We build labelling and carton-feeding machines, and need a small three-phase AC servo motor for their feed axes.
The axes start and stop all shift, driven by amplifiers in our cabinets.

1. Quantity: 1,500 a year. It is a middle-priced motor; long life counts before the last saving.
2. The maker is a small motor works that machines and winds. This volume will not pay for pressure-casting dies, nor for more than two small moulds.
3. Output: 0.74 N m continuous at standstill, 3 N m peak, 6,000 rpm top speed and 410 W at that speed. Rotor inertia at most 0.12 kg cm².
4. Supply: 230 V three-phase from a 320 V DC link, 9 A peak. Insulation class F, with a winding temperature signal for a 2 mA input.
5. Machine side: 40 H7 bore with a 0.5 mm chamfer, and four M5 screws on a 63 mm circle. Our hubs need a 9 k6 shaft end, 20 mm long, with a 3 × 3 mm key.
6. Space: 140 mm behind the mounting face; body and flange within 60 mm square. Connectors may reach 55 mm above the shaft axis and 70 mm overall width.
7. Mass: at most 1.25 kg.
8. Shaft load: 225 N radial at the middle of the shaft end and 43 N axial, for 20,000 hours at a mean 3,000 rpm.
9. Position must survive a power cut over at least 3,000 turns, read as sine/cosine signals.
10. Slow feeding must be smooth: cogging below 0.02 N m.
11. IP65 outside. The shaft end sits inside our dry machine housing.
12. Air reaches 40 °C. The mounting plate sheds heat at 0.75 K/W; the flange should stay below 65 °C.
13. Our cables have M12 plugs, S-coded for power and 12-way for signals. They must be able to leave forward, sideways or rearward.
14. The axes are horizontal and may coast when power fails.

**Design reasoning**

## What the feed axis demands

At 6,000 rpm, 410 W is 410 / 628 = 0.65 N m. Standstill torque therefore sizes the copper, and the 3 N m peak sizes the iron and magnets.

The radial load acts 13 mm ahead of the mounting face. With bearing centres 4.6 and 82.5 mm behind it, the front bearing carries 225 × 95.5 / 77.9 = 276 N and the rear one 51 N.

## A slender motor without gears

| Choice | Taken | Alternative | Why it loses |
|---|---|---|---|
| Drive | rotor shaft is the output | 3:1 reducer | the motor must turn at 18,000 rpm, and gears add play and length |
| Proportions | 45 mm stack, 23.3 mm rotor | 30 mm stack | equal torque at equal gap stress needs √1.5 times the diameter; inertia rises to about 0.15 kg cm² |
| Winding | one coil on each of nine teeth | coils that span a pole | each spans about 17 mm at mid-slot, and the heads cross outside the iron |
| Housing | hollow extrusion | pressure casting, or solid bar | the die is not affordable; boring solid bar turns two thirds of its section into chips |

Core, magnets and the shaft inside them, taken as one solid cylinder, give at most ½ × 0.14 kg × (11.5 mm)² = 0.093 kg cm². The balancing rings bring the rotor to about 0.10.

## Torque from nine teeth and six poles

The bore is 24 mm and the banded rotor 23.3 mm, which leaves a 0.35 mm running gap. Continuous torque asks for a gap stress of 0.74 / (2π × 0.0118² × 0.045) = 19 kPa.

Three coils of 78 turns in series make a phase, and the phases meet in a star. The estimated constants are 27 V per 1,000 rpm and 0.45 N m/A.

- **Standstill:** 0.74 / 0.45 = 1.64 A, or about 1.8 A with warm magnets.
- **Top speed:** 6 × 27 = 162 V, against 320 / √2 = 226 V from the link. The rest covers the winding's own voltage drop.
- **Peak:** 3 / 0.45 = 6.7 A if the iron stayed linear. Saturation raises the estimate to 8.4 A warm, close to the amplifier's 9 A.

The 0.45 mm wire runs at 1.8 / 0.159 = 11 A/mm². Loss at standstill is 3 × 1.8² × 4.3 Ω = 42 W, so the coils need a short heat path. They are resin-bonded to their teeth, and the stator is shrunk into the housing.

Nine teeth and six poles cog 18 times a turn. The magnets sit in three rings, each turned a pole pair and a third of that 20° period from the last. Three drive slots in the shaft set the angles, so the core packs need no angle jig.

## Shaft and bearings

The front bearing, 10 × 26 × 8, sits in the flange between a shoulder and a circlip. The rear one, 8 × 22 × 7, slides in the shield under a wave washer, so heat can lengthen the shaft. The washer is squeezed 1.05 mm at 55 N/mm, which gives 58 N. With the front bearing's 0.1 mm play taken forward, 52 N is left against the 43 N thrust. Another 0.17 mm of gap would let a push take up that play, so the length tolerances must be summed before release, and a shim added if they reach it.

Front bearing load is 0.46 × 276 + 1.55 × (43 + 58) = 284 N. Life is (4,750 / 284)³ × 10⁶ turns, about 26,000 h at 3,000 rpm.

Bending is highest in the 10 mm journal: 225 × 17.6 / 98 = 40 MPa. At 3 N m the key's exposed side sees 667 N / (11 × 1.2) = 51 MPa. Even tripled for the notch at its shoulder, the first is 120 MPa against a fatigue limit of about 250 MPa for C45; the second compares with a yield point of about 340 MPa.

## Mounting and sealing

The spigot is 40 j6 × 2.5 mm. Less its lead-in and the bore's chamfer, 1.7 mm centres. Ball-ended 9 mm flutes in the housing clear the 8.5 mm M5 heads and a ball-end key.

Pilots centre flange, housing, shield and cover, each with a 1 mm O-ring squeezed by a fifth. A 2 mm dowel clocks each of the housing's two joints. If one dowel took all the peak torque, it would carry 3 / 0.0282 = 106 N.

Only the bearing's own lips seal the shaft. A separate seal would add friction, and the shaft end runs in a dry space.

## Encoder and cables

A bought 36 mm multi-turn encoder is drawn into a taper in the shaft. Its spring coupling holds the body from turning and allows 0.7 mm of axial travel. The encoder room is 45 mm across, which leaves 4.5 mm beside and below the encoder for the leads, and 2.5 mm under the flat roof.

Two M12 elbows swivel through 180°, from facing the shaft to facing the rear. Leads run down through their feet, and all but the encoder's own pass round it. The phase and sensor plugs pass through a window in the shield to sockets on the winding's connection ring. Earth has its own screw on the shield and a leading pin in the connector.

## Pieces

| Piece | Material | Process and what it asks |
|---|---|---|
| Housing, rear shield | aluminium 6063-T6 | extruded, turned, milled, painted; one shared outside section |
| Front flange | aluminium 6061-T6 | turned, milled; spigot and bearing seat in one chucking |
| Rear cover | aluminium 6061-T6 | turned, milled, painted |
| Shaft | steel C45 | turned, milled; seats ground in one holding |
| Stator and rotor sheets | electrical steel M400-50A, 0.5 mm | stamped; studs join packs in the die, pierced end sheets part them |
| End insulators | PPS-GF40 | moulded; draft along the motor's axis |
| Slot liners | PPSU film, 0.2 mm | cut, hot-creased |
| Connection ring | FR4 | circuit board |
| Balancing rings | brass C360 | turned |
| Dust caps | LDPE | moulded; the soft snap bead is stripped off the core |
| Label | PET | die-cut |

Magnets, wire, banding tape, bearings, encoder, sensor, connectors, seals and screws are bought.

## Assembly and service

1. Insulate and wind each tooth while it is open on all sides, then close the nine into a ring.
2. Solder on the connection ring and impregnate.
3. Heat the housing to 150 °C and slide the stator in from the rear.
4. Build the rotor with its rear bearing and press it into the flange's bearing.
5. Guide flange and rotor in from the front. The 22 mm rear bearing passes the 24 mm stator bore.
6. Wire the shield on the bench, fit it, then push the plugs through its window.
7. Fit the encoder, store its offset and close the cover.

Four cover screws give access to the encoder and its plug. The phase and sensor plugs can be reached once the encoder is out. Changing the front bearing means removing the encoder and drawing the rotor out forward.

## Check against the brief

| Need | Verdict |
|---|---|
| 0.74 N m continuous | to be tested; about 1.8 A warm |
| 3 N m peak within 9 A | to be tested; estimate 8.4 A, a thin margin |
| 6,000 rpm, 410 W | to be tested; 162 V of 226 V used |
| Inertia 0.12 kg cm² | met, about 0.10 |
| Class F, temperature signal | signal met, KTY84 at 2 mA; insulation missed: common FR4 is rated for 130 °C, not 155 °C, so the connection ring must change to a class F laminate before the insulation is tested |
| Bore, screws, shaft end | met: 40 j6 spigot, 5.3 mm holes on 63 mm, 9 k6 × 20 mm end, 3 × 3 mm key |
| Space, connectors at any angle | met, cable plugs not counted: 126 of 140 mm long, 53 of 60 mm square, 63 of 70 mm wide over connectors, 48.4 of 55 mm above the axis |
| 1.25 kg | met, about 1.1 kg |
| Shaft load, 20,000 h | fatigue life met, 26,000 h at 3,000 rpm; constant 6,000 rpm halves it to 13,000 h. Grease life at the bearing's temperature isn't shown and must be worked out |
| 3,000 turns kept | met, 4,096, with 128 sine/cosine periods a turn |
| Cogging 0.02 N m | to be tested; estimate under 0.01 |
| IP65 | to be tested on the enclosure; the shaft opening does not claim it |
| Flange below 65 °C | missed: estimate 71 °C at standstill, if all 42 W leave by the flange, and somewhat more at full speed, where the iron heats too. Before release the loss in both cases must come below the 25 / 0.75 = 33 W that the plate takes at 65 °C, or the buyer must agree to a mounting that takes the greater of the two losses at 65 °C, so under 25 / 42 = 0.6 K/W. The model doesn't have a lower loss yet: its winding is still the one that loses 42 W at standstill |
| Cables and directions | S-coded and 12-way inserts fitted; directions met for cable plugs under 17 mm across; wider ones touch when both leave forward or rearward. The buyer must be asked for the plugs' width, and wider ones need ports further apart |
| Coasting allowed | met; there is no brake |
| No casting die, two moulds | met: insulator and cap |
| Middle price | not costed |

design.py (build123d, millimetres) builds the pieces and their assembly, and ends with product, the parts list, where each made piece names the folder of its shop programs. Its other words: bodies: what moves as one, the first standing still; joins: how the copies of a body hold; joints: a tree, each at 0 in the pose drawn; holds_by: the pair that keeps a setting, or hand, or load; stops: copies that meet at the end of a range; cables: drawn only; order: each copy with the way it comes from, and how far; show: about six seconds of the product at work; stands: false if it is held, hung or bolted down; mounted: what a wall, door or bench holds; in_place: wound, tied or threaded where it sits; yearly: how many are made in a year; spec: the ratings, loads, sizes and flows of such a product; drives: what moves each axis; tools: tool points with their payload. Part 1 of 2:

FILE: design.py
"""Brushless AC servo motor, 0.74 N m: nine wound tooth segments, six poles, multi-turn encoder, no brake."""

from math import acos, atan2, cos, degrees, radians, sin, tan

from build123d import *


# A size named ..._AT is a station: millimetres behind the flange's mounting face.
# Pieces on the motor's axis have +Z to the rear, +Y up and +X toward the label.

# Body
SQUARE = 53
AXIS_HEIGHT = SQUARE / 2
HOUSING_AT, SHIELD_AT, COVER_AT, REAR_AT = 7.5, 91, 114.5, 118
CORNER_D = 64.5
GROOVE_Y, GROOVE_W, GROOVE_DEPTH, GROOVE_R = 12, 5, 0.8, 0.4
LEAD_IN, SEAM = 0.3, 0.25
SCREW_XY = (23.3, 15.9)
SCREW_D, SCREW_CLEAR, SCREW_SINK_D, SCREW_SINK, SCREW_THREAD = 2, 2.4, 4.2, 2.3, 6
DOWEL_XY, DOWEL_D, DOWEL_L, DOWEL_DEPTH, DOWEL_CLEAR = (-15.9, -23.3), 2, 6, 3.5, 2.1
PITCH = {1.6: 0.35, 2: 0.4, 2.5: 0.45, 3: 0.5}

# Pilots, each with an O-ring squeezed by a fifth
PILOT_L, PILOT_PLAY = 4, 0.03
CORD, GLAND_W, GLAND_DEPTH, GLAND_FROM = 1, 1.5, 0.8, 1.2
SEAL_LEAD_R, SEAL_LEAD_L = 0.3, 0.8
CREEP_GLAND_DEPTH = 0.85  # a greased O-ring in each bearing seat seals it, and keeps the outer ring from creeping round when the aluminium is warm

# Front flange, form B5
FLANGE_CORNER_D = 70.7
SPIGOT_D, SPIGOT_H = 40, 2.5
DISC_D, DISC_LINE_DEPTH = 51, 0.3
BOLT_CIRCLE, BOLT_HOLE = 63, 5.3
FRONT_BEARING, FRONT_BEARING_AT = (10, 26, 8), 0.6
FRONT_SEAT_D = FRONT_BEARING[1] - 0.01  # M7, a light press
CLIP_GROOVE_D, CLIP_GROOVE_W, CLIP_T = 27.2, 1.3, 1.2  # DIN 472, 26 x 1.2
CLIP_AT = FRONT_BEARING_AT - CLIP_GROOVE_W  # 0.1 of fitting play; the lip in front has the standard's 1.8
CLIP_BORE, CLIP_OFFSET, CLIP_TURN = 23.2, 0.6, -8.5
EYE_R, EYE_ANGLE, EYE_D, EYE_HOLE = 11.6, 24.5, 3.2, 1.3
FLANGE_THROAT_D, FLANGE_RECESS_D, FLANGE_RECESS_AT = 23, 43, 10.5

# Housing
HOUSING_L = SHIELD_AT - HOUSING_AT
WAIST_D, WAIST_END_AT, CONE_END_AT, WAIST_BLEND = 61, 77.5, 80.5, 6
FLUTE_D, FLUTE_L = 9, 15
FRONT_BORE, STATOR_D = 47, 48
TIE_R, TIE_D, TIE_L, TIE_THREAD = 28, 2.5, 25, 6.5  # the shield's four screws
TIE_CLEAR, TIE_SINK_D, TIE_SINK = 2.9, 5, 4

# Inside of the rear shield and cover
SHIELD_L, COVER_T = COVER_AT - SHIELD_AT, REAR_AT - COVER_AT
WALL_AT = SHIELD_AT - PILOT_L
HUB_D, HUB_AT, SHIELD_THROAT_D = 28, 79, 17
REAR_BEARING, REAR_BEARING_AT, REAR_SEAT_PLAY = (8, 22, 7), HUB_AT, 0.01
FRONT_CREEP_AT, CREEP_RING_AT = FRONT_BEARING_AT + FRONT_BEARING[2] / 2, REAR_BEARING_AT + REAR_BEARING[2] / 2
WAVE_BORE, WAVE_D, WAVE_T, WAVE_TURNS, WAVES, WAVE_GAP = 17, 21.8, 0.25, 2, 3, 1.5
WAVE_PRELOAD = 0.2  # the washer is 2.55 high when free, and in its gap gives 58 N at 980 MPa; only this much of the squeeze is drawn
WAVE_SEAT_AT = REAR_BEARING_AT + REAR_BEARING[2] + WAVE_GAP
ROOM_D, ROOM_TOP, ROOM_CORNER_R, FLOOR_AT = 45, 20.5, 6, 92
COVER_SEAT_L = PILOT_L + 0.3
COVER_POCKET_D, COVER_WALL = 43, 2
RECESS_D, RECESS_DEPTH = 33, 2.5  # the encoder's coupling hangs free in it
WINDOW_R, WINDOW_W, WINDOW_ANGLES = 18.35, 7.7, (-15, 54)  # the plugs reach the stator's sockets through it
PORT_D, PORT_DEPTH, PORT_SINK_D, PORT_SINK = 6, 9.2, 7.2, 0.8
BUSH_D, BUSH_BORE, BUSH_L, BUSH_COLLAR_D, BUSH_COLLAR_T, BUSH_LIP = 5.8, 4.8, 6, 7, 0.6, 1.4
EARTH_R, EARTH_ANGLE, EARTH_D, EARTH_WASHER = 19.6, -68, 3, (7, 3.2, 0.5)
LUG_D, LUG_HOLE, LUG_T, LUG_L, LUG_TURN, CRIMP_D, CRIMP_L = 5.8, 3.2, 0.5, 8, -52, 2.2, 4

# Stator
TEETH, FIRST_TOOTH = 9, 70
TOOTH_PITCH = 360 / TEETH
STACK_AT, STACK_L = 20.5, 45
SHEET, CORE_STEEL = 0.5, "electrical steel M400-50A"  # the strip of stator and rotor, with an insulating coat on both faces
SHEETS = round(STACK_L / SHEET)
# The die presses the half-sheared studs of each sheet into the pits of the one before; a pierced end sheet parts one pack from the next
STUD_D, STUD_H, STUD_GRIP = 1.2, 0.25, 0.02
STATOR_STUDS = [(14, 0), (18.5, 0)]
STATOR_BORE = 24
SHRINK_FIT = 0.07  # a third of it is left with the housing at 100 C
TOOTH_W, SHOE_W, SHOE_X, YOKE_X, SLOT_R = 4.8, 6.8, 12.8, 20.3, 0.4
TONGUE_AT_R, TONGUE_D = 22.8, 1.1
PEG_X, PEG_HOLE, PEG_D, PEG_L = 21, 1.5, 1.35, 1.5
LINER_T, LINER_LAP, FLAP_PLAY, FLAP_EAR = 0.2, 2, 0.05, (6.6, 1.8)
FLAP_ENDS = (16, 13.3)  # where along the tooth the inner and the outer flap end; they overlap by 2.9
SADDLE_R, SADDLE_FILLET, DRAFT = 0.9, 0.3, 1
SADDLE_H = LINER_LAP + SADDLE_R
INNER_WALL, OUTER_WALL = (0.8, 8, 4.8), (1.5, 13.6, 8.4)  # thickness, width, height
COIL_GAP, TAIL_D, TAIL_R, TAIL_SPREAD, TAIL_PROUD = 0.5, 0.6, 14, 8, 0.5
RING_AT = STACK_AT + STACK_L + OUTER_WALL[2]
RING_D, RING_BORE, RING_T, TAIL_HOLE = 46, 25, 1.6, 0.7
TAIL_ANGLES = [TOOTH_PITCH * k + side * TAIL_SPREAD for k in range(TEETH) for side in (-1, 1)]

# The stator's two sockets; angles are from the first tooth, and plugs are wide, long and thick
HEADER_R, HEADER_ANGLE, HEADER_PITCH, HEADER_PIN_D, HEADER_HOLE = 18.8, -1.5 * TOOTH_PITCH, 4.2, 1, 1.1
SOCKET_R, SOCKET_ANGLE, SOCKET_STEM, STEM_PLAY = 20.2, -0.5 * TOOTH_PITCH, (3.8, 2.8), 0.1
PHASE_PLUG, SENSOR_PLUG, PLUG_FROM, SOCKET_H, SOCKET_WALL = (12.6, 12, 4.2), (4.6, 12, 2.6), 4.5, 10.5, 0.8
# The sensor lies between two coil heads, inside two sleeves with 0.5 of wall in all
SENSOR, SENSOR_R, SENSOR_Z, SENSOR_SLOPE = (5, 4.4, 2.6), 15.5, 5.7, 9

SHOULDER_AT, END_D, END_L, END_CHAMFER = -SPIGOT_H - 0.5, 9, 20, 0.5  # a hub of any size stops on the shoulder, clear of the spigot
TIP_AT = SHOULDER_AT - END_L
CENTRE_D, CENTRE_THREAD, CENTRE_SINK_D = 3, 9, 3.8
KEY_W, KEY_L, KEY_AT, KEYWAY_W, KEYWAY_DEPTH = 3, 14, TIP_AT + END_L / 2, 2.98, 1.8  # DIN 6885 A

# Rotor
K_FIT, RING_FIT = 0.005, 0.04
COLLAR_D, CORE_BORE, NECK_D, TAIL_END_AT = 13, 11, 10.5, 88
BALANCE_D, BALANCE_T = 21, 2.5
SEAT_AT, SEAT_END_AT = STACK_AT - BALANCE_T, STACK_AT + STACK_L + BALANCE_T + 0.5
DRIVE_SLOT_W, DRIVE_SLOT_R, CORE_PLAY, TAB_PLAY = 3, 4.6, 0.1, 0.05
CORE_D, POLES, RIB_W, RIB_H = 18, 6, 1.8, 0.6
STUD_R = 7.3
MAGNET_T, MAGNET_ARC, MAGNET_RINGS, MAGNET_GAP, BAND_T = 2.5, 48, 3, 0.2, 0.15
MAGNET_PITCH = STACK_L / MAGNET_RINGS
MAGNET_L = MAGNET_PITCH - MAGNET_GAP
# Step skew: each ring of magnets has a pack and a drive slot of its own, one pole pair and a third of a cogging period on from the last
COGS = 18
PACK_SHEETS = SHEETS // MAGNET_RINGS
PACKS = [(STACK_AT + MAGNET_PITCH * k, (720 / POLES + 360 / COGS / MAGNET_RINGS) * k) for k in range(MAGNET_RINGS)]  # station, angle
TAPER_D, TAPER, TAPER_L, DRAW_D, DRAW_THREAD, DRAW_L = 5.5, 1 / 3, 5, 2.5, 6, 25

# Encoder
ENCODER_D, ENCODER_AT, ENCODER_END_AT, ENCODER_HUB_D, ENCODER_SHAFT_D = 36, 93.3, 114.5, 15, 8
DRAW_HEAD_AT = 103.5
COUPLING_D, COUPLING_BORE, COUPLING_T, COUPLING_R, COUPLING_TURN, EAR_W, EAR_HOLE = 27, 19, 0.2, 20.2, 135, 4, 2.2
LEG_R, LEG_BEND, COUPLING_TRAVEL = 15.3, 0.9, 0.7  # heat takes 0.09 of the travel, and the tolerances of lengths and taper 0.4
PLUG, PLUG_KEY, PLUG_NOTCH = (9.4, 5, 3), (2, 1.2), (18, 10, 16)
PLUG_X, PLUG_Y, PLUG_AT, PLUG_PITCH, PLUG_GRIP = -7, 10, 108.5, 1, 0.04

# Connectors, size M12 x 1 to IEC 61076-2; heights are above the top of the shield
CONNECTOR_X, CONNECTOR_AT = 8.5, 103
FOOT, FOOT_R, FOOT_PLATE, FOOT_BLOCK, FOOT_H = 13.4, 1.7, 2.2, 5.6, 6.8
FOOT_SCREWS, FOOT_SCREW_D, FOOT_THREAD = 10.2, 1.6, 3.4
FOOT_HOLE, FOOT_RELIEF_R = 1.8, 1.65
NECK_BORE, SWIVEL_D, SWIVEL_PLAY, SWIVEL_FLOOR = 6, 9, 0.08, 3
STOP_ARC, STOP_H = 90, 1.6  # the stop is a quarter of the neck's wall, and its flank bears 3 N m
SLEEVE_D, SLEEVE_BORE, SLEEVE_Z, SLEEVE_H, FOOT_SEAL_D = 10, 8.7, 3.6, 1.3, 8
LOCK_D, LOCK_BORE, LOCK_T, LOCK_GAP, LOCK_Z, LOCK_ROOT_D = 9.6, 8.3, 0.6, 2.2, 5.3, 7.6  # the steel ring that keeps the elbow in its foot
RISER_D, BARREL_D, BARREL_Z, BARREL_L, ELBOW_BORE = 13, 13.4, 13.8, 10.8, 10
RIDGE_W, RIDGE_H, RIDGE_BACK, RIDGE_KNEE, RIDGE_R = 5, 7.9, 7, 2, 0.8
MITRE_BEAD, MITRE_BEAD_T = (7.1, 9.25), 1
FLAT_FROM, FLAT_DEPTH = 3, 0.2
NOSE_D, NOSE_END, RELIEF_D, RELIEF_L = 12, 20.2, 11.2, 1.8
# The insert lines the nose and gives each crimp a chamber: a live pin is 3 through air from the shell, and 4 along plastic from the next pin
INSERT_FROM, INSERT_L, SHROUD_BORE, WELL_W, WELL_DEPTH = 5, 7.2, 9, 0.4, 1
CONTACT_FROM, CONTACT_L, EARTH_LEADS_BY = 7.5, 10.2, 1.5
POWER_PIN_D, SIGNAL_PIN_D, PIN_R, INNER_PIN_R, CODING_D, CODING_Y = 1.5, 0.6, 2.9, 1.1, 1.2, 4.3
CAP_D, CAP_L, CAP_TOP, CAP_DRAFT = 13.8, 10.6, 1.4, 0.5
CAP_GRIP, CAP_BEAD, CAP_RAMP, CAP_FILLET = 0.1, 0.18, 15, 0.45  # the cap pulls off with about 40 N
RIM_D, RIM_T, RIM_NOTCHES, NOTCH_D = 14.6, 2.2, 25, 0.7
CAP_LUG_W, CAP_LUG_H, CAP_LUG_ANGLE, CAP_EYE_Y, CAP_EYE_D = 4.6, 8.1, 50, 7.1, 1
CAP_RING, CAP_RING_DEPTH, CAP_BRIDGE_W = (6.4, 11.4), 0.2, 3.4

# Rating label
LABEL_L, LABEL_H, LABEL_R, LABEL_T, LABEL_AT = 19.4, 8, 0.8, 0.1, 104.7

UP = (Align.CENTER, Align.CENTER, Align.MIN)
DOWN = (Align.CENTER, Align.CENTER, Align.MAX)


def polar(r, angle):
    return r * cos(radians(angle)), r * sin(radians(angle))


def quarter_turns(x, y):
    return [(x, y), (-y, x), (-x, -y), (y, -x)]


SCREW_POINTS = quarter_turns(*SCREW_XY)
BOLT_POINTS = quarter_turns(*polar(BOLT_CIRCLE / 2, 45))
TIE_POINTS = quarter_turns(*polar(TIE_R, 45))
COUPLING_POINTS = [polar(COUPLING_R, COUPLING_TURN), polar(-COUPLING_R, COUPLING_TURN)]
EARTH_POINT = polar(EARTH_R, EARTH_ANGLE)
FOOT_POINTS = quarter_turns(FOOT_SCREWS / 2, FOOT_SCREWS / 2)
PORT_POINTS = [(x, CONNECTOR_AT - SHIELD_AT) for x in (CONNECTOR_X, -CONNECTOR_X)]
PORT_SCREW_POINTS = [(x + dx, z + dz) for x, z in PORT_POINTS for dx, dz in FOOT_POINTS]
ROTOR_STUDS = [polar(STUD_R, 120 * k) for k in range(3)]
HEADER_PINS = [Vector(HEADER_R, HEADER_PITCH * k).rotate(Axis.Z, HEADER_ANGLE) for k in (0, -1, 1)]  # U, V, W
POWER_PINS = [polar(PIN_R, angle) for angle in (135, 45, 225, 315)]  # earth, U, V, W
SIGNAL_PINS = [polar(PIN_R, 40 * k - 30) for k in range(9)] + [polar(INNER_PIN_R, 120 * k - 30) for k in range(3)]


def half_section(*points):
    """Radius and height of each corner of a turned shape."""
    with BuildSketch(Plane.XZ) as section:
        Polygon(*points, align=None)
    return section.sketch


def folded_strip(points, radius, t):
    """The edge of a strip that lies to the left of a line of corners; radius is that of the outside of each fold."""
    near = [Vector(p) for p in points]
    lefts = [Vector(0, 0, 1).cross(b - a).normalized() for a, b in zip(near, near[1:])]
    far = [p + (u + v) * t / (1 + u.dot(v)) for p, u, v in zip(near, [lefts[0], *lefts], [*lefts, lefts[-1]])]
    radii = [radius if u.cross(v).Z > 0 else radius - t for u, v in zip(lefts, lefts[1:])]
    with BuildSketch() as strip:
        with BuildLine():
            FilletPolyline(*near, radius=radii)
            FilletPolyline(*far, radius=[2 * radius - t - r for r in radii])
            Line(near[0], far[0])
            Line(near[-1], far[-1])
        make_face()
    return strip.sketch


def pilot(d, root, way):
    """Corners of a centring pilot with its O-ring gland, from its root to its tip."""
    r, gland = (d - PILOT_PLAY) / 2, d / 2 - GLAND_DEPTH
    steps = [(r, 0), (r, GLAND_FROM), (gland, GLAND_FROM), (gland, GLAND_FROM + GLAND_W), (r, GLAND_FROM + GLAND_W),
             (r, PILOT_L - LEAD_IN), (r - LEAD_IN, PILOT_L)]
    return [(x, root + way * z) for x, z in steps]


def tap_drill(d, thread):
    """Radius and depth of the drilled hole under a blind thread."""
    return (d - PITCH[d]) / 2, thread + 2 * PITCH[d]


def body_outline(grooved=True):
    """The extruded section that housing and shield share."""
    with BuildSketch() as outline:
        Rectangle(SQUARE, SQUARE)
        Circle(CORNER_D / 2, mode=Mode.INTERSECT)
        if grooved:
            with PolarLocations(SQUARE / 2, 2), Locations((0, GROOVE_Y), (0, -GROOVE_Y)):
                floor = GROOVE_W / 2 - GROOVE_DEPTH
                Polygon((0, -GROOVE_W / 2), (0, GROOVE_W / 2), (-GROOVE_DEPTH, floor), (-GROOVE_DEPTH, -floor), align=None, mode=Mode.SUBTRACT)
            fillet([v for v in outline.vertices() if abs(v.Y) < GROOVE_Y + GROOVE_W], GROOVE_R)
    return outline.sketch


def make_front_flange():
    seat, shoulder = FRONT_SEAT_D / 2, FRONT_BEARING_AT + FRONT_BEARING[2]
    with BuildPart() as flange:
        revolve(half_section(
            (0, -SPIGOT_H), (SPIGOT_D / 2 - LEAD_IN, -SPIGOT_H), (SPIGOT_D / 2, LEAD_IN - SPIGOT_H), (SPIGOT_D / 2, 0),
            (FLANGE_CORNER_D / 2, 0), (FLANGE_CORNER_D / 2, HOUSING_AT), *pilot(FRONT_BORE, HOUSING_AT, 1),
            (FLANGE_RECESS_D / 2, HOUSING_AT + PILOT_L), (FLANGE_RECESS_D / 2, FLANGE_RECESS_AT), (0, FLANGE_RECESS_AT)), Axis.Z)
        Box(SQUARE, SQUARE, 4 * HOUSING_AT, mode=Mode.INTERSECT)
        # Rim of the disc
        revolve(half_section((DISC_D / 2 - DISC_LINE_DEPTH, 0), (DISC_D / 2 + DISC_LINE_DEPTH, 0), (DISC_D / 2, DISC_LINE_DEPTH)), Axis.Z, mode=Mode.SUBTRACT)
        # Bearing seat with its shoulder, circlip groove and O-ring gland
        revolve(half_section(
            (0, -SPIGOT_H), (seat + LEAD_IN, -SPIGOT_H), (seat, LEAD_IN - SPIGOT_H), (seat, shoulder),
            (FLANGE_THROAT_D / 2, shoulder), (FLANGE_THROAT_D / 2, FLANGE_RECESS_AT), (0, FLANGE_RECESS_AT)), Axis.Z, mode=Mode.SUBTRACT)
        with Locations((0, 0, CLIP_AT)):
            Cylinder(CLIP_GROOVE_D / 2, CLIP_GROOVE_W, align=UP, mode=Mode.SUBTRACT)
        with Locations((0, 0, FRONT_CREEP_AT)):
            Cylinder(FRONT_BEARING[1] / 2 + CREEP_GLAND_DEPTH, GLAND_W, mode=Mode.SUBTRACT)
        with Locations(*BOLT_POINTS):
            Hole(BOLT_HOLE / 2)
        with Locations(*SCREW_POINTS):
            Hole(SCREW_CLEAR / 2)
            Cylinder(SCREW_SINK_D / 2, SCREW_SINK, align=UP, mode=Mode.SUBTRACT)
        with Locations((*DOWEL_XY, HOUSING_AT)):
            Cylinder(DOWEL_CLEAR / 2, DOWEL_DEPTH, align=DOWN, mode=Mode.SUBTRACT)
    return flange.part


def make_housing():
    waist, cone, shoulder = WAIST_END_AT - HOUSING_AT, CONE_END_AT - HOUSING_AT, STACK_AT - HOUSING_AT
    with BuildPart() as housing:
        extrude(body_outline(), HOUSING_L)
        # Corners turned down to the waist
        with BuildSketch(Plane.XZ) as turned:
            Polygon((WAIST_D / 2, 0), (CORNER_D, 0), (CORNER_D, cone), (CORNER_D / 2, cone), (WAIST_D / 2, waist), align=None)
            fillet(turned.vertices().group_by(Axis.X)[0].sort_by(Axis.Y)[-1], WAIST_BLEND)
        revolve(axis=Axis.Z, mode=Mode.SUBTRACT)
        # Stator seat and pilot bores
        revolve(half_section(
            (0, 0), (FRONT_BORE / 2 + SEAL_LEAD_R, 0), (FRONT_BORE / 2, SEAL_LEAD_L), (FRONT_BORE / 2, shoulder), (STATOR_D / 2, shoulder),
            (STATOR_D / 2, HOUSING_L - SEAL_LEAD_L), (STATOR_D / 2 + SEAL_LEAD_R, HOUSING_L), (0, HOUSING_L)), Axis.Z, mode=Mode.SUBTRACT)
        # Flutes for the heads of the M5 mounting screws and a ball-end key
        with Locations(*BOLT_POINTS):
            Cylinder(FLUTE_D / 2, FLUTE_L, align=UP, mode=Mode.SUBTRACT)
            with Locations((0, 0, FLUTE_L)):
                Sphere(FLUTE_D / 2, mode=Mode.SUBTRACT)
        with Locations(*SCREW_POINTS):
            Cylinder(SCREW_D / 2, SCREW_THREAD, align=UP, mode=Mode.SUBTRACT)
            Cylinder(*tap_drill(SCREW_D, SCREW_THREAD), align=UP, mode=Mode.SUBTRACT)
        with Locations((0, 0, HOUSING_L)), Locations(*TIE_POINTS):
            Cylinder(TIE_D / 2, TIE_THREAD, align=DOWN, mode=Mode.SUBTRACT)
            Cylinder(*tap_drill(TIE_D, TIE_THREAD), align=DOWN, mode=Mode.SUBTRACT)
        with Locations((*DOWEL_XY, 0), (*DOWEL_XY, HOUSING_L)):
            Cylinder(DOWEL_D / 2, 2 * DOWEL_DEPTH, mode=Mode.SUBTRACT)
    return housing.part


def make_rear_shield():
    hub, floor, seat = HUB_AT - SHIELD_AT, FLOOR_AT - SHIELD_AT, (REAR_BEARING[1] + REAR_SEAT_PLAY) / 2
    corner, shoulder = CORNER_D / 2, WAVE_SEAT_AT - SHIELD_AT
    with BuildPart() as shield:
        extrude(body_outline(), SHIELD_L)
        # The corners are chamfered at both seams
        for z in (0, SHIELD_L):
            revolve(half_section((corner - SEAM, z), (corner + SEAM, z - 2 * SEAM), (corner + SEAM, z + 2 * SEAM)), Axis.Z, mode=Mode.SUBTRACT)
        # Pilot, bearing hub and bearing seat
        revolve(half_section((0, 0), *pilot(STATOR_D, 0, -1), (HUB_D / 2, -PILOT_L), (HUB_D / 2, hub + LEAD_IN), (HUB_D / 2 - LEAD_IN, hub), (0, hub)), Axis.Z)
        revolve(half_section(
            (0, hub), (seat + LEAD_IN, hub), (seat, hub + LEAD_IN), (seat, shoulder), (SHIELD_THROAT_D / 2, shoulder),
            (SHIELD_THROAT_D / 2, floor), (0, floor)), Axis.Z, mode=Mode.SUBTRACT)
        with Locations((0, 0, CREEP_RING_AT - SHIELD_AT)):
            Cylinder(REAR_BEARING[1] / 2 + CREEP_GLAND_DEPTH, GLAND_W, mode=Mode.SUBTRACT)
        # Encoder room, with a thick roof for the connectors' screws, and the cover's seat
        with BuildSketch(Plane.XY.offset(floor)) as room:
            Circle(ROOM_D / 2)
            with Locations((0, ROOM_TOP)):
                Rectangle(ROOM_D, ROOM_D, align=(Align.CENTER, Align.MIN), mode=Mode.SUBTRACT)
            fillet(room.vertices().group_by(Axis.Y)[-1], ROOM_CORNER_R)
        extrude(amount=SHIELD_L, mode=Mode.SUBTRACT)
        revolve(half_section(
            (0, SHIELD_L - COVER_SEAT_L), (STATOR_D / 2, SHIELD_L - COVER_SEAT_L), (STATOR_D / 2, SHIELD_L - SEAL_LEAD_L),
            (STATOR_D / 2 + SEAL_LEAD_R, SHIELD_L), (0, SHIELD_L)), Axis.Z, mode=Mode.SUBTRACT)
        # Holes from the rear
        with Locations((0, 0, SHIELD_L)):
            with Locations(*TIE_POINTS):
                Cylinder(TIE_CLEAR / 2, SHIELD_L, align=DOWN, mode=Mode.SUBTRACT)
                Cylinder(TIE_SINK_D / 2, TIE_SINK, align=DOWN, mode=Mode.SUBTRACT)
            with Locations(*SCREW_POINTS):
                Cylinder(SCREW_D / 2, SCREW_THREAD, align=DOWN, mode=Mode.SUBTRACT)
                Cylinder(*tap_drill(SCREW_D, SCREW_THREAD), align=DOWN, mode=Mode.SUBTRACT)
        # Recess for the coupling; the plugs' window, the coupling screws and the earth screw pass through the wall
        with Locations((0, 0, floor)):
            Cylinder(RECESS_D / 2, RECESS_DEPTH, align=DOWN, mode=Mode.SUBTRACT)
        with BuildSketch(Plane.XY.offset(floor)):
            SlotArc(Edge.make_circle(WINDOW_R, Plane.XY, *WINDOW_ANGLES), WINDOW_W)
            for points, d in ((COUPLING_POINTS, SCREW_D), ([EARTH_POINT], EARTH_D)):
                with Locations(*points):
                    Circle(d / 2)
        extrude(amount=WALL_AT - FLOOR_AT, mode=Mode.SUBTRACT)
        with Locations(DOWEL_XY):
            Cylinder(DOWEL_CLEAR / 2, DOWEL_DEPTH, align=UP, mode=Mode.SUBTRACT)
        # Connector ports and their screws
        with Locations(*[Location((x, SQUARE / 2, z), (90, 0, 0)) for x, z in PORT_POINTS]):
            Cylinder(PORT_D / 2, PORT_DEPTH, align=UP, mode=Mode.SUBTRACT)
            Cylinder(PORT_SINK_D / 2, PORT_SINK, align=UP, mode=Mode.SUBTRACT)
        with Locations(*[Location((x, SQUARE / 2, z), (90, 0, 0)) for x, z in PORT_SCREW_POINTS]):
            Cylinder(FOOT_SCREW_D / 2, FOOT_THREAD, align=UP, mode=Mode.SUBTRACT)
            Cylinder(*tap_drill(FOOT_SCREW_D, FOOT_THREAD), align=UP, mode=Mode.SUBTRACT)
    return shield.part


def make_rear_cover():
    with BuildPart() as cover:
        extrude(body_outline(grooved=False), COVER_T)
        # Pilot, pocket and screw holes
        revolve(half_section((0, 0), *pilot(STATOR_D, 0, -1), (0, -PILOT_L)), Axis.Z)
        with Locations((0, 0, COVER_T - COVER_WALL)):
            Cylinder(COVER_POCKET_D / 2, COVER_T + PILOT_L, align=DOWN, mode=Mode.SUBTRACT)
        with Locations((0, 0, COVER_T)), Locations(*SCREW_POINTS):
            CounterBoreHole(SCREW_CLEAR / 2, SCREW_SINK_D / 2, SCREW_SINK)
    return cover.part


def shaft_outline():
    """Radius and station of each corner of the shaft, from the tip to the encoder end."""
    end, front, rear = (END_D + K_FIT) / 2, (FRONT_BEARING[0] + K_FIT) / 2, (REAR_BEARING[0] + K_FIT) / 2
    seat, shoulder = (CORE_BORE + RING_FIT) / 2, FRONT_BEARING_AT + FRONT_BEARING[2]
    return [(end - END_CHAMFER, TIP_AT), (end, TIP_AT + END_CHAMFER), (end, SHOULDER_AT),
            (front - LEAD_IN / 3, SHOULDER_AT), (front, SHOULDER_AT + 2 * LEAD_IN), (front, shoulder),
            (COLLAR_D / 2, shoulder), (COLLAR_D / 2, SEAT_AT), (seat, SEAT_AT), (seat, SEAT_END_AT), (NECK_D / 2, SEAT_END_AT + 1),
            (NECK_D / 2, REAR_BEARING_AT), (rear, REAR_BEARING_AT), (rear, TAIL_END_AT - LEAD_IN), (rear - LEAD_IN, TAIL_END_AT)]


def make_shaft():
    taper_end = TAIL_END_AT - TAPER_L
    with BuildPart() as shaft:
        revolve(half_section((0, TIP_AT), *shaft_outline(), (0, TAIL_END_AT)), Axis.Z)
        # Threaded centre hole, for drawing a hub on
        with Locations((0, 0, TIP_AT)):
            Cylinder(CENTRE_D / 2, CENTRE_THREAD, align=UP, mode=Mode.SUBTRACT)
            Cylinder(*tap_drill(CENTRE_D, CENTRE_THREAD), align=UP, mode=Mode.SUBTRACT)
            Cone(CENTRE_SINK_D / 2, 0, CENTRE_SINK_D / 2, align=UP, mode=Mode.SUBTRACT)
        # 1:3 taper and thread for the encoder
        with Locations((0, 0, taper_end)):
            Cone((TAPER_D - TAPER * TAPER_L) / 2, TAPER_D / 2, TAPER_L, align=UP, mode=Mode.SUBTRACT)
            Cylinder(DRAW_D / 2, DRAW_THREAD, align=DOWN, mode=Mode.SUBTRACT)
            Cylinder(*tap_drill(DRAW_D, DRAW_THREAD), align=DOWN, mode=Mode.SUBTRACT)
        # Keyway 3 P9, and the slots that drive and clock the packs of the rotor core
        with BuildSketch(Plane.YZ.offset(KEYWAY_DEPTH - END_D / 2)), Locations((0, KEY_AT)):
            SlotOverall(KEY_L, KEYWAY_W, rotation=90)
        extrude(amount=-KEY_W, mode=Mode.SUBTRACT)
        for station, angle in PACKS:
            with BuildSketch(Plane.YZ.rotated((0, 0, angle)).offset(-DRIVE_SLOT_R)), Locations((0, (station + REAR_BEARING_AT) / 2)):
                SlotCenterToCenter(REAR_BEARING_AT - station, DRIVE_SLOT_W, rotation=90)
            extrude(amount=-DRIVE_SLOT_W, mode=Mode.SUBTRACT)
    return shaft.part


def stator_outline():
    """One tooth with its piece of the yoke; the tooth lies along +X from the motor's axis."""
    half = TOOTH_PITCH / 2
    with BuildSketch() as tooth:
        Polygon((0, 0), polar(STATOR_D, -half), polar(STATOR_D, half), align=None)
        Circle((STATOR_D + SHRINK_FIT) / 2, mode=Mode.INTERSECT)
        Rectangle(2 * YOKE_X, STATOR_D, mode=Mode.SUBTRACT)
        Rectangle(YOKE_X, TOOTH_W, align=(Align.MIN, Align.CENTER))
        Rectangle(SHOE_X, SHOE_W, align=(Align.MIN, Align.CENTER))
        Circle(STATOR_BORE / 2, mode=Mode.SUBTRACT)
        fillet([v for v in tooth.vertices() if v.X < PEG_X and 1 < abs(v.Y) < TOOTH_W], SLOT_R)
        with Locations(polar(TONGUE_AT_R, half)):
            Circle(TONGUE_D / 2)
        with Locations(polar(TONGUE_AT_R, -half)):
            Circle((TONGUE_D + CORE_PLAY) / 2, mode=Mode.SUBTRACT)
        with Locations((PEG_X, 0)):
            Circle(PEG_HOLE / 2, mode=Mode.SUBTRACT)
    return tooth.sketch


def rotor_outline():
    with BuildSketch() as core:
        Circle(CORE_D / 2)
        # Ribs that space the magnets while their glue cures
        with PolarLocations(CORE_D / 2, POLES, 180 / POLES):
            RectangleRounded(2 * RIB_H, RIB_W, RIB_H / 2)
        Circle((CORE_BORE + CORE_PLAY) / 2, mode=Mode.SUBTRACT)
        # Tab in the shaft's drive slot
        with Locations((-DRIVE_SLOT_R - CORE_PLAY, 0)):
            RectangleRounded(2, DRIVE_SLOT_W - TAB_PLAY, RIB_H / 2, align=(Align.MAX, Align.CENTER))
    return core.sketch


def interlocked_sheet(outline, studs):
    with BuildPart() as sheet:
        extrude(outline, SHEET)
        with Locations(*studs):
            Cylinder((STUD_D + STUD_GRIP) / 2, SHEET + STUD_H, align=UP)
            Cylinder(STUD_D / 2, STUD_H, align=UP, mode=Mode.SUBTRACT)
    return sheet.part


def end_sheet(outline, studs):
    with BuildPart() as sheet:
        extrude(outline, SHEET)
        with Locations(*studs):
            Hole(STUD_D / 2)
    return sheet.part


def make_stator_lamination():
    return interlocked_sheet(stator_outline(), STATOR_STUDS)


def make_stator_end_lamination():
    return end_sheet(stator_outline(), STATOR_STUDS)


def make_rotor_lamination():
    return interlocked_sheet(rotor_outline(), ROTOR_STUDS)


def make_rotor_end_lamination():
    return end_sheet(rotor_outline(), ROTOR_STUDS)


def make_end_insulator():
    with BuildPart() as insulator:
        for (t, w, h), x in ((INNER_WALL, SHOE_X - INNER_WALL[0] / 2), (OUTER_WALL, YOKE_X + OUTER_WALL[0] / 2)):
            with BuildSketch(), Locations((x, 0)):
                Rectangle(t, w)
            extrude(amount=h, taper=DRAFT)
        # Saddle that the wire turns over
        with BuildSketch(Plane.YZ.offset(SHOE_X - INNER_WALL[0] / 2)) as saddle:
            Trapezoid(TOOTH_W, SADDLE_H, 90 - DRAFT, align=(Align.CENTER, Align.MIN))
            fillet(saddle.vertices().group_by(Axis.Y)[-1], SADDLE_R)
        extrude(amount=YOKE_X - SHOE_X + INNER_WALL[0])
        fillet([e for e in insulator.edges(Select.NEW) if e.center().Z > LINER_T and e.length < TOOTH_W], SADDLE_FILLET)
        with BuildSketch(), Locations((PEG_X, 0)):
            Circle(PEG_D / 2)
        extrude(amount=-PEG_L, taper=2 * DRAFT)
    return insulator.part


def liner_corners():
    """From the end of the inner flap round shoe, tooth and yoke to the end of the outer flap."""
    half, inner, outer = radians(TOOTH_PITCH / 2), 1.5 * FLAP_PLAY + LINER_T, FLAP_PLAY

    def flap(x, off):
        return x, x * tan(half) - off / cos(half)

    return [flap(FLAP_ENDS[0], inner), flap(SHOE_X, inner), (SHOE_X, TOOTH_W / 2), (YOKE_X, TOOTH_W / 2), flap(YOKE_X, outer), flap(FLAP_ENDS[1], outer)]


def make_slot_liner():
    """A closed sleeve round one side of a coil: a sheet lies between the copper and the iron, and two between phases."""
    with BuildPart() as liner:
        extrude(folded_strip(liner_corners(), SLOT_R, LINER_T), STACK_L / 2 + LINER_LAP, both=True)
        # The outer flap runs on between the coil heads
        with Locations(Location(liner_corners()[-1], TOOTH_PITCH / 2)):
            Box(FLAP_EAR[0], LINER_T, STACK_L + 2 * (LINER_LAP + FLAP_EAR[1]), align=(Align.MIN, Align.MAX, Align.CENTER))
    return liner.part


def coil_build(x):
    """Thickness of the winding at x along the tooth: it fills its half of the slot."""
    return x * tan(radians(TOOTH_PITCH / 2)) - TOOTH_W / 2 - LINER_T - COIL_GAP


def make_coil():
    width, length = TOOTH_W + 2 * LINER_T, STACK_L + 2 * SADDLE_H
    with BuildPart() as coil:
        for x in (SHOE_X + LINER_T, YOKE_X - LINER_T):
            with BuildSketch(Plane.YZ.offset(x)):
                RectangleRounded(width + 2 * coil_build(x), length + 2 * coil_build(x), SADDLE_R + coil_build(x))
        loft(ruled=True)
        with BuildSketch(Plane.YZ):
            RectangleRounded(width, length, SADDLE_R)
        extrude(amount=YOKE_X, mode=Mode.SUBTRACT)
        chamfer([e for face in coil.faces().filter_by(Axis.X) for e in face.inner_wires()[0].edges()], SLOT_R - LINER_T)
        # Start and finish, up through the connection ring; wire and solder are drawn as one
        with Locations(*[(*polar(TAIL_R, angle), STACK_L / 2 + SADDLE_H + TAIL_D) for angle in TAIL_ANGLES[:2]]):
            Cylinder(TAIL_D / 2, OUTER_WALL[2] - SADDLE_H - TAIL_D + RING_T + TAIL_PROUD, align=UP)
    return coil.part


def make_connection_ring():
    with BuildPart() as ring:
        with BuildSketch():
            Circle(RING_D / 2)
            Circle(RING_BORE / 2, mode=Mode.SUBTRACT)
            with Locations(*[polar(TAIL_R, angle) for angle in TAIL_ANGLES]):
                Circle(TAIL_HOLE / 2, mode=Mode.SUBTRACT)
            with Locations(*HEADER_PINS):
                Circle(HEADER_HOLE / 2, mode=Mode.SUBTRACT)
            with PolarLocations(SOCKET_R, 1, SOCKET_ANGLE):
                SlotOverall(SOCKET_STEM[0] + STEM_PLAY, SOCKET_STEM[1] + STEM_PLAY, rotation=90, mode=Mode.SUBTRACT)
        extrude(amount=RING_T)
    return ring.part


def make_balancing_ring():
    with BuildPart() as ring:
        Cylinder(BALANCE_D / 2, BALANCE_T, align=UP)
        Hole(CORE_BORE / 2)
        chamfer(ring.edges().filter_by(GeomType.CIRCLE).group_by(Axis.Z)[0], LEAD_IN)
    return ring.part


def make_dust_cap():
    """Its face lies on z = 0, and its mouth is toward +Z."""
    with BuildPart() as cap:
        with BuildSketch():
            Circle(RIM_D / 2)
            Polygon(polar(RIM_D / 2, CAP_LUG_ANGLE), (CAP_LUG_W / 2, CAP_LUG_H), (-CAP_LUG_W / 2, CAP_LUG_H), polar(RIM_D / 2, 180 - CAP_LUG_ANGLE), align=None)
            with PolarLocations(RIM_D / 2, RIM_NOTCHES, 135, 270, endpoint=True):
                Circle(NOTCH_D / 2, mode=Mode.SUBTRACT)
        extrude(amount=RIM_T)
        with BuildSketch(Plane.XY.offset(RIM_T)):
            Circle(CAP_D / 2)
        extrude(amount=CAP_L - RIM_T, taper=CAP_DRAFT)
        # The bore rides on the thread's crests, and a bead snaps into the relief behind them
        bore, relief = (NOSE_D - CAP_GRIP) / 2, CAP_TOP + NOSE_END - BARREL_L - RELIEF_L
        mouth = bore + (relief - CAP_TOP) * tan(radians(CAP_DRAFT))
        with BuildSketch(Plane.XZ) as inside:
            Polygon((0, CAP_TOP), (bore, CAP_TOP), (mouth, relief), (mouth - CAP_BEAD, relief + CAP_BEAD / tan(radians(CAP_RAMP))),
                    ((NOSE_D + LEAD_IN) / 2, CAP_L), (0, CAP_L), align=None)
            fillet(inside.vertices().group_by(Axis.Y)[0].sort_by(Axis.X)[-1], CAP_FILLET)
        revolve(axis=Axis.Z, mode=Mode.SUBTRACT)
        with BuildSketch():
            Circle(CAP_RING[1] / 2)
            Circle(CAP_RING[0] / 2, mode=Mode.SUBTRACT)
            Rectangle(CAP_BRIDGE_W, CAP_D, align=(Align.CENTER, Align.MIN), mode=Mode.SUBTRACT)
        extrude(amount=CAP_RING_DEPTH, mode=Mode.SUBTRACT)
        with Locations((0, CAP_EYE_Y)):
            Cylinder(CAP_EYE_D / 2, CAP_TOP, align=UP, mode=Mode.SUBTRACT)
    return cap.part


def make_rating_label():
    with BuildPart() as label:
        with BuildSketch():
            RectangleRounded(LABEL_L, LABEL_H, LABEL_R)
        extrude(amount=LABEL_T)
    return label.part


# Bought parts


def make_magnet():
    with BuildPart() as magnet:
        with BuildSketch():
            Polygon((0, 0), polar(CORE_D, -MAGNET_ARC / 2), polar(CORE_D, MAGNET_ARC / 2), align=None)
            Circle(CORE_D / 2 + MAGNET_T, mode=Mode.INTERSECT)
            Circle(CORE_D / 2, mode=Mode.SUBTRACT)
        extrude(amount=MAGNET_L)
    return magnet.part


def make_tube(d, bore, length):
    with BuildPart() as tube:
        Cylinder(d / 2, length, align=UP)
        Hole(bore / 2)
    return tube.part


def make_port_bush():
    """Its collar is shut in under the connector's foot, and its lip lines the foot's bore."""
    with BuildPart() as bush:
        Cylinder(BUSH_COLLAR_D / 2, BUSH_COLLAR_T, align=UP)
        Cylinder(BUSH_D / 2, BUSH_COLLAR_T + BUSH_LIP, align=UP)
        Cylinder(BUSH_D / 2, BUSH_L, align=DOWN)
        chamfer(bush.edges().sort_by(Axis.Z)[0], LEAD_IN)
        Hole(BUSH_BORE / 2)
    return bush.part


def bearing_lands(bore, outside):
    """Diameters of the inner ring's and the outer ring's lands."""
    return bore + 0.3 * (outside - bore), outside - 0.2 * (outside - bore)


def make_inner_ring(bore, outside, width):
    with BuildPart() as ring:
        Cylinder(bearing_lands(bore, outside)[0] / 2, width, align=UP)
        Hole(bore / 2)
        chamfer(ring.edges().filter_by(GeomType.CIRCLE).group_by(SortBy.RADIUS)[0], LEAD_IN)
        with Locations((0, 0, width / 2)):
            Torus(sum(bearing_lands(bore, outside)) / 4, 0.15 * (outside - bore), mode=Mode.SUBTRACT)
    return ring.part


def make_outer_ring(bore, outside, width):
    """The outer ring with its seven balls; the cage is left out."""
    with BuildPart() as ring:
        Cylinder(outside / 2, width, align=UP)
        chamfer(ring.edges().filter_by(GeomType.CIRCLE), LEAD_IN)
        Hole(bearing_lands(bore, outside)[1] / 2)
        with Locations((0, 0, width / 2)), PolarLocations(sum(bearing_lands(bore, outside)) / 4, 7, 20):
            Sphere(0.15 * (outside - bore) - 0.02, rotation=(0, 0, 90))
    return ring.part


def make_bearing_seal(bore, outside, width):
    inner, outer = bearing_lands(bore, outside)
    return make_tube(outer, inner, width / 10)


def make_circlip():
    with BuildPart() as clip:
        with BuildSketch():
            Circle(CLIP_GROOVE_D / 2)
            with Locations((0, CLIP_OFFSET)):
                Circle(CLIP_BORE / 2, mode=Mode.SUBTRACT)
            Polygon((0, 0), polar(CLIP_GROOVE_D, 96 - EYE_ANGLE), polar(CLIP_GROOVE_D, 84 + EYE_ANGLE), align=None, mode=Mode.SUBTRACT)
            with Locations(polar(EYE_R, 90 - EYE_ANGLE), polar(EYE_R, 90 + EYE_ANGLE)):
                Circle(EYE_D / 2)
                Circle(EYE_HOLE / 2, mode=Mode.SUBTRACT)
        extrude(amount=CLIP_T)
    return clip.part


def make_wave_washer():
    """Its nested turns are drawn as one."""
    rise = WAVE_GAP + WAVE_PRELOAD - WAVE_TURNS * WAVE_T
    rims = [Edge.make_spline([Vector(*polar(d / 2, a), rise * (1 - cos(radians(WAVES * a))) / 2) for a in range(0, 360, 10)], periodic=True)
            for d in (WAVE_BORE, WAVE_D)]
    with BuildPart() as washer:
        add(Solid.extrude(Face.make_surface_from_curves(*rims), (0, 0, WAVE_TURNS * WAVE_T)))
    return washer.part


def make_o_ring(bore):
    with BuildPart() as ring:
        Torus((bore + CORD) / 2, CORD / 2)
    return ring.part


def make_screw(d, length):
    """ISO 4762 socket cap screw."""
    head, key = {1.6: (3, 1.5), 2: (3.8, 1.5), 2.5: (4.5, 2), 3: (5.5, 2.5)}[d]
    with BuildPart() as screw:
        Cylinder(head / 2, d, align=UP)
        chamfer(screw.edges().sort_by(Axis.Z)[-1], d / 12)
        Cylinder(d / 2, length, align=DOWN)
        with BuildSketch(Plane.XY.offset(d)):
            RegularPolygon(key / 2, 6, major_radius=False)
        extrude(amount=-0.55 * d, mode=Mode.SUBTRACT)
    return screw.part


def make_pin(d, length):
    with BuildPart() as pin:
        Cylinder(d / 2, length, align=UP)
        chamfer(pin.edges().filter_by(GeomType.CIRCLE), d / 10)
    return pin.part


def make_key():
    with BuildPart() as key:
        with BuildSketch():
            SlotOverall(KEY_L, KEY_W)
        extrude(amount=KEY_W)
    return key.part


def make_encoder_body():
    with BuildPart() as body:
        Cylinder(ENCODER_D / 2, ENCODER_END_AT - ENCODER_AT, align=UP)
        chamfer(body.edges().sort_by(Axis.Z)[-1], 1)
        Cylinder(ENCODER_HUB_D / 2, ENCODER_AT - TAIL_END_AT - 1, align=DOWN)
        Hole((ENCODER_SHAFT_D + CORE_PLAY) / 2)
        # Notch and keyed socket
        with Locations((PLUG_X, PLUG_Y, PLUG_AT - ENCODER_AT)):
            Box(*PLUG_NOTCH, align=(Align.CENTER, Align.MIN, Align.CENTER), mode=Mode.SUBTRACT)
            add(make_plug(PLUG, under=PLUG_GRIP), mode=Mode.SUBTRACT)
    return body.part


def make_encoder_shaft():
    """z = 0 is the end of the motor's shaft."""
    nose, head, end = TAPER_L - 0.5, DRAW_HEAD_AT - TAIL_END_AT, ENCODER_END_AT - TAIL_END_AT - 4
    with BuildPart() as shaft:
        revolve(half_section(
            (TIE_CLEAR / 2, -nose), ((TAPER_D - TAPER * nose) / 2, -nose), (TAPER_D / 2, 0), (TAPER_D / 2, 1), (ENCODER_SHAFT_D / 2, 1),
            (ENCODER_SHAFT_D / 2, end), (TIE_SINK_D / 2, end), (TIE_SINK_D / 2, head), (TIE_CLEAR / 2, head)), Axis.Z)
    return shaft.part


def make_encoder_coupling():
    """A spring ring that hangs by two legs from the shield and by two from the encoder, so that it gives along and across the axis. z = 0 is the shield's floor."""
    t, ring = COUPLING_T, COUPLING_TRAVEL - RECESS_DEPTH
    with BuildPart() as coupling:
        for plane, reach, top in ((Plane.XZ, COUPLING_R, 0), (Plane.YZ, ENCODER_D / 2 - t, ENCODER_AT - FLOOR_AT - t)):
            with BuildSketch(plane):
                add(folded_strip([(-reach, top), (-LEG_R, top), (-LEG_R, ring), (LEG_R, ring), (LEG_R, top), (reach, top)], LEG_BEND, t))
            extrude(amount=EAR_W / 2, both=True)
        with Locations((0, 0, ring)):
            Cylinder(COUPLING_D / 2, t, align=UP)
        Hole(COUPLING_BORE / 2)
        with PolarLocations(COUPLING_R, 2):
            Cylinder(EAR_W / 2, t, align=UP)
            Hole(EAR_HOLE / 2)
    return coupling.part


def make_plug(size, under=0):
    """It goes in toward -Y, and its key is on top."""
    with BuildPart() as plug:
        Box(size[0] - under, size[1], size[2] - under)
        with Locations((0, 0, size[2] / 2)):
            Box(PLUG_KEY[0], size[1], PLUG_KEY[1])
    return plug.part


def plug_seat(size):
    """Where a plug sits in a socket that stands on z = 0, with its key toward -X."""
    return Plane((0, 0, PLUG_FROM + size[1] / 2), x_dir=(0, -1, 0), z_dir=(-1, 0, 0)).location


def socket_shroud(size):
    with BuildPart() as shroud:
        Box(size[2] + 2 * SOCKET_WALL, size[0] + 2 * SOCKET_WALL, SOCKET_H, align=UP)
        with Locations((-size[2] / 2, 0)):
            Box(PLUG_KEY[1] + 2 * SOCKET_WALL, PLUG_KEY[0] + 2 * SOCKET_WALL, SOCKET_H, align=UP)
        add(plug_seat(size) * make_plug(size, under=PLUG_GRIP), mode=Mode.SUBTRACT)
        chamfer(shroud.faces().sort_by(Axis.Z)[-1].inner_wires()[0].edges(), LEAD_IN)
    return shroud.part


def make_phase_header():
    with BuildPart() as header:
        add(socket_shroud(PHASE_PLUG))
        with GridLocations(0, HEADER_PITCH, 1, len(HEADER_PINS)):
            Cylinder(HEADER_PIN_D / 2, RING_T + TAIL_PROUD, align=DOWN)
    return header.part


def make_sensor_socket():
    """Its hollow stem lines the slot in the connection ring and takes the sensor's leads."""
    with BuildPart() as socket:
        add(socket_shroud(SENSOR_PLUG))
        with BuildSketch():
            SlotOverall(*SOCKET_STEM, rotation=90)
        extrude(amount=-RING_T)
        with BuildSketch():
            SlotOverall(SOCKET_STEM[0] - 2 * SOCKET_WALL, SOCKET_STEM[1] - 2 * SOCKET_WALL, rotation=90)
        extrude(amount=RING_T, both=True, mode=Mode.SUBTRACT)
    return socket.part


def make_temperature_sensor():
    with BuildPart() as sensor:
        with BuildSketch(Plane.YZ):
            SlotOverall(*SENSOR[1:])
        extrude(amount=SENSOR[0] / 2, both=True)
    return sensor.part

def make_earth_lug():
    with BuildPart() as lug:
        with BuildSketch():
            Circle(LUG_D / 2)
            Rectangle(CRIMP_D, LUG_L, align=(Align.CENTER, Align.MIN))
            Circle(LUG_HOLE / 2, mode=Mode.SUBTRACT)
        extrude(amount=-LUG_T)
        with Locations((0, LUG_L - CRIMP_L / 2, -(CRIMP_D + LUG_T) / 2)):
            Cylinder(CRIMP_D / 2, CRIMP_L, rotation=(90, 0, 0))
    return lug.part


def make_connector_foot():
    with BuildPart() as foot:
        with BuildSketch():
            RectangleRounded(FOOT, FOOT, FOOT_R)
        extrude(amount=FOOT_BLOCK)
        Cylinder((RISER_D + FOOT) / 4, FOOT_H, align=UP)
        with BuildSketch(Plane.XY.offset(FOOT_PLATE)), GridLocations(2 * FOOT_SCREWS, 2 * FOOT_SCREWS, 2, 2):
            RectangleRounded(FOOT_SCREWS + 2 * FOOT_RELIEF_R, FOOT_SCREWS + 2 * FOOT_RELIEF_R, FOOT_RELIEF_R)
        extrude(amount=FOOT_H, mode=Mode.SUBTRACT)
        with Locations(*FOOT_POINTS):
            Hole(FOOT_HOLE / 2)
        # Bore with its lead-in, grooves for sleeve, lock ring and O-ring, and the track of the stop
        Hole(NECK_BORE / 2)
        with Locations((0, 0, SWIVEL_FLOOR)):
            Cylinder(SWIVEL_D / 2, FOOT_H, align=UP, mode=Mode.SUBTRACT)
        chamfer(foot.faces().sort_by(Axis.Z)[-1].inner_wires()[0].edges(), LEAD_IN)
        for z, d, h in ((SLEEVE_Z, SLEEVE_D, SLEEVE_H), (LOCK_Z, LOCK_D, LOCK_T + SWIVEL_PLAY / 2)):
            with Locations((0, 0, z)):
                Cylinder(d / 2, h, align=UP, mode=Mode.SUBTRACT)
        with BuildSketch():
            Circle((FOOT_SEAL_D + CORD + GLAND_W) / 2)
            Circle((FOOT_SEAL_D + CORD - GLAND_W) / 2, mode=Mode.SUBTRACT)
        extrude(amount=GLAND_DEPTH, mode=Mode.SUBTRACT)
        with BuildSketch(Plane.XY.offset(SWIVEL_FLOOR)):
            Circle(SWIVEL_D / 2)
            Polygon((0, 0), polar(FOOT, 180 - STOP_ARC / 2), polar(FOOT, 180 + STOP_ARC / 2), align=None, mode=Mode.SUBTRACT)
        extrude(amount=-STOP_H, mode=Mode.SUBTRACT)
    return foot.part


def make_lock_ring():
    with BuildPart() as ring:
        add(make_tube(LOCK_D, LOCK_BORE, LOCK_T))
        Box(LOCK_D, LOCK_GAP, LOCK_T, align=(Align.MIN, Align.CENTER, Align.MIN), mode=Mode.SUBTRACT)
    return ring.part


def make_connector_elbow():
    """It swivels about Z, z = 0 is the foot's underside, and the mouth is toward -Y."""
    mitre = Plane((0, 0, BARREL_Z), x_dir=(1, 0, 0), z_dir=(0, -1, 1))
    barrel = Plane.XZ.shift_origin((0, 0, BARREL_Z))
    with BuildPart() as elbow:
        with Locations((0, 0, FOOT_H)):
            Cylinder(RISER_D / 2, 2 * BARREL_D, align=UP)
        split(bisect_by=mitre, keep=Keep.BOTTOM)
        with BuildPart():
            with BuildSketch(barrel.offset(-BARREL_D)):
                Circle(BARREL_D / 2)
            extrude(amount=BARREL_D + BARREL_L)
            split(bisect_by=mitre, keep=Keep.TOP)
        # Bead round the mitre, and a ridge over the back and the top
        with BuildSketch(mitre):
            Ellipse(*MITRE_BEAD)
        extrude(amount=MITRE_BEAD_T / 2, both=True)
        with BuildSketch(Plane.YZ) as ridge:
            Polygon((0, FOOT_H + LEAD_IN), (RIDGE_BACK, FOOT_H + LEAD_IN), (RIDGE_BACK, BARREL_Z + RIDGE_H), (RIDGE_KNEE, BARREL_Z + RIDGE_H),
                    (-BARREL_L, BARREL_Z + RIDGE_BACK), (-BARREL_L, BARREL_Z), align=None)
            fillet(ridge.vertices().group_by(Axis.Y)[-1].sort_by(Axis.X)[-1], RIDGE_R)
        extrude(amount=RIDGE_W / 2, both=True)
        # A shallow flat on each side of the barrel
        with BuildSketch(barrel.offset(FLAT_FROM)), GridLocations(BARREL_D, 0, 2, 1):
            Rectangle(2 * FLAT_DEPTH, RIDGE_W)
        extrude(amount=BARREL_L, mode=Mode.SUBTRACT)
        # Threaded nose, neck with its groove and stop, and the way for the leads
        for d, start in ((RELIEF_D, BARREL_L), (NOSE_D, BARREL_L + RELIEF_L)):
            with BuildSketch(barrel.offset(start)):
                Circle(d / 2)
            extrude(amount=NOSE_END - start)
        chamfer(elbow.edges().sort_by(Axis.Y)[0], LEAD_IN)
        neck, groove, end = (SWIVEL_D - SWIVEL_PLAY) / 2, LOCK_ROOT_D / 2, SWIVEL_FLOOR + SWIVEL_PLAY
        low, high = LOCK_Z - SWIVEL_PLAY / 2, LOCK_Z + LOCK_T + SWIVEL_PLAY / 2
        revolve(half_section(
            (0, end), (neck - LEAD_IN / 2, end), (neck, SLEEVE_Z), (neck, low), (groove, low), (groove, high), (neck, high), (neck, FOOT_H), (0, FOOT_H)), Axis.Z)
        with BuildSketch(Plane.XY.offset(end)):
            Polygon((0, 0), polar(FOOT, -90 - STOP_ARC / 2), polar(FOOT, -90 + STOP_ARC / 2), align=None)
            Circle(neck - LEAD_IN / 2, mode=Mode.INTERSECT)
        extrude(amount=-STOP_H)
        Cylinder(NECK_BORE / 2, BARREL_Z, align=UP, mode=Mode.SUBTRACT)
        with Locations((0, 0, FOOT_H + 0.8)):
            Cylinder(SWIVEL_D / 2, BARREL_Z - FOOT_H, align=UP, mode=Mode.SUBTRACT)
        for d, start in ((ELBOW_BORE - 0.6, -2), (ELBOW_BORE, INSERT_FROM)):
            with BuildSketch(barrel.offset(start)):
                Circle(d / 2)
            extrude(amount=NOSE_END - start, mode=Mode.SUBTRACT)
    return elbow.part


def make_insert(pins, pin_d):
    with BuildPart() as insert:
        Cylinder(ELBOW_BORE / 2, NOSE_END - INSERT_FROM, align=UP)
        with Locations((0, 0, INSERT_L)):
            Cylinder(SHROUD_BORE / 2, NOSE_END, align=UP, mode=Mode.SUBTRACT)
        # Each contact's seat, the chamber behind it and the well round its pin
        with Locations(*pins):
            Hole(pin_d / 2)
            Cylinder(pin_d / 2 + WELL_W, CONTACT_FROM - INSERT_FROM, align=UP, mode=Mode.SUBTRACT)
            with Locations((0, 0, INSERT_L)):
                Cylinder(pin_d / 2 + WELL_W, WELL_DEPTH, align=DOWN, mode=Mode.SUBTRACT)
        # Coding key
        with Locations((0, CODING_Y)):
            Cylinder(CODING_D / 2, NOSE_END - INSERT_FROM, align=UP)
    return insert.part


# Places
MOTOR = Plane((0, 0, AXIS_HEIGHT), x_dir=(-1, 0, 0), z_dir=(0, 1, 0)).location
FORWARD = Rot(180, 0, 0)
POWER, SIGNAL = (Pos(x, CONNECTOR_AT, SQUARE) for x in (-CONNECTOR_X, CONNECTOR_X))
MOUTH = Location((0, 0, BARREL_Z), (90, 0, 0))
STACK_MIDDLE = STACK_AT + STACK_L / 2
TOOTH_ANGLES = [FIRST_TOOTH + TOOTH_PITCH * k for k in range(TEETH)]
GLAND = GLAND_FROM + GLAND_W / 2


def at(station, point=(0, 0), turn=0):
    return MOTOR * Location((*point, station), (0, 0, turn))


SENSOR_PLACE = at(STACK_AT + STACK_L, turn=FIRST_TOOTH + SOCKET_ANGLE) * Location((SENSOR_R, 0, SENSOR_Z), (0, -SENSOR_SLOPE, 0))
HEADER_PLACE = at(RING_AT + RING_T, turn=FIRST_TOOTH + HEADER_ANGLE) * Pos(HEADER_R, 0)
SOCKET_PLACE = at(RING_AT + RING_T, turn=FIRST_TOOTH + SOCKET_ANGLE) * Pos(SOCKET_R, 0)

if __name__ == "__main__":
    stator_lamination, rotor_lamination = make_stator_lamination(), make_rotor_lamination()
    stator_end_lamination, rotor_end_lamination = make_stator_end_lamination(), make_rotor_end_lamination()
    insulator, liner, coil, magnet = make_end_insulator(), make_slot_liner(), make_coil(), make_magnet()
    balancing_ring, dowel, rear_o_ring, foot_o_ring = make_balancing_ring(), make_pin(DOWEL_D, DOWEL_L), make_o_ring(STATOR_D - 2 * CORD), make_o_ring(FOOT_SEAL_D)
    front_seal, rear_seal = make_bearing_seal(*FRONT_BEARING), make_bearing_seal(*REAR_BEARING)
    foot, sleeve, elbow, cap = make_connector_foot(), make_tube(SLEEVE_D, SLEEVE_BORE, SLEEVE_H), make_connector_elbow(), make_dust_cap()
    power_contact, signal_contact = make_pin(POWER_PIN_D, CONTACT_L), make_pin(SIGNAL_PIN_D, CONTACT_L)
    flange_screw, cover_screw, coupling_screw = make_screw(SCREW_D, 10), make_screw(SCREW_D, 6), make_screw(SCREW_D, 4)
    long_screw, foot_screw = make_screw(TIE_D, TIE_L), make_screw(FOOT_SCREW_D, 5)
    lock_ring, port_bush = make_lock_ring(), make_port_bush()

    assembly = Compound(children=[
        at(HOUSING_AT) * make_housing(),  # Housing-1
        at(0) * make_front_flange(),  # Front flange-1
        at(SHIELD_AT) * make_rear_shield(),  # Rear shield-1
        at(COVER_AT) * make_rear_cover(),  # Rear cover-1
        *[at(SCREW_SINK, p) * FORWARD * flange_screw for p in SCREW_POINTS],  # Flange screw
        *[at(COVER_AT - TIE_SINK, p) * long_screw for p in TIE_POINTS],  # Shield screw
        *[at(REAR_AT - SCREW_SINK, p) * cover_screw for p in SCREW_POINTS],  # Cover screw
        *[at(s - DOWEL_L / 2, DOWEL_XY) * dowel for s in (HOUSING_AT, SHIELD_AT)],  # Dowel
        at(HOUSING_AT + GLAND) * make_o_ring(FRONT_BORE - 2 * CORD),  # Front O-ring-1
        *[at(s - GLAND) * rear_o_ring for s in (SHIELD_AT, COVER_AT)],  # Rear O-ring
        at(LABEL_AT, (SQUARE / 2, 0)) * Rot(0, 90, 0) * make_rating_label(),  # Rating label-1

        *[at(STACK_AT + SHEET * k, turn=a) * stator_lamination for a in TOOTH_ANGLES for k in range(SHEETS - 1)],  # Stator lamination
        *[at(STACK_AT + STACK_L - SHEET, turn=a) * stator_end_lamination for a in TOOTH_ANGLES],  # Stator end lamination
        *[at(STACK_MIDDLE, turn=a) * Rot(flip, 0, 0) * Pos(0, 0, STACK_L / 2) * insulator for a in TOOTH_ANGLES for flip in (180, 0)],  # End insulator
        *[at(STACK_MIDDLE, turn=a) * Rot(flip, 0, 0) * liner for a in TOOTH_ANGLES for flip in (180, 0)],  # Slot liner
        *[at(STACK_MIDDLE, turn=a) * coil for a in TOOTH_ANGLES],  # Stator coil
        at(RING_AT, turn=FIRST_TOOTH) * make_connection_ring(),  # Connection ring-1
        SENSOR_PLACE * make_temperature_sensor(),  # Temperature sensor-1
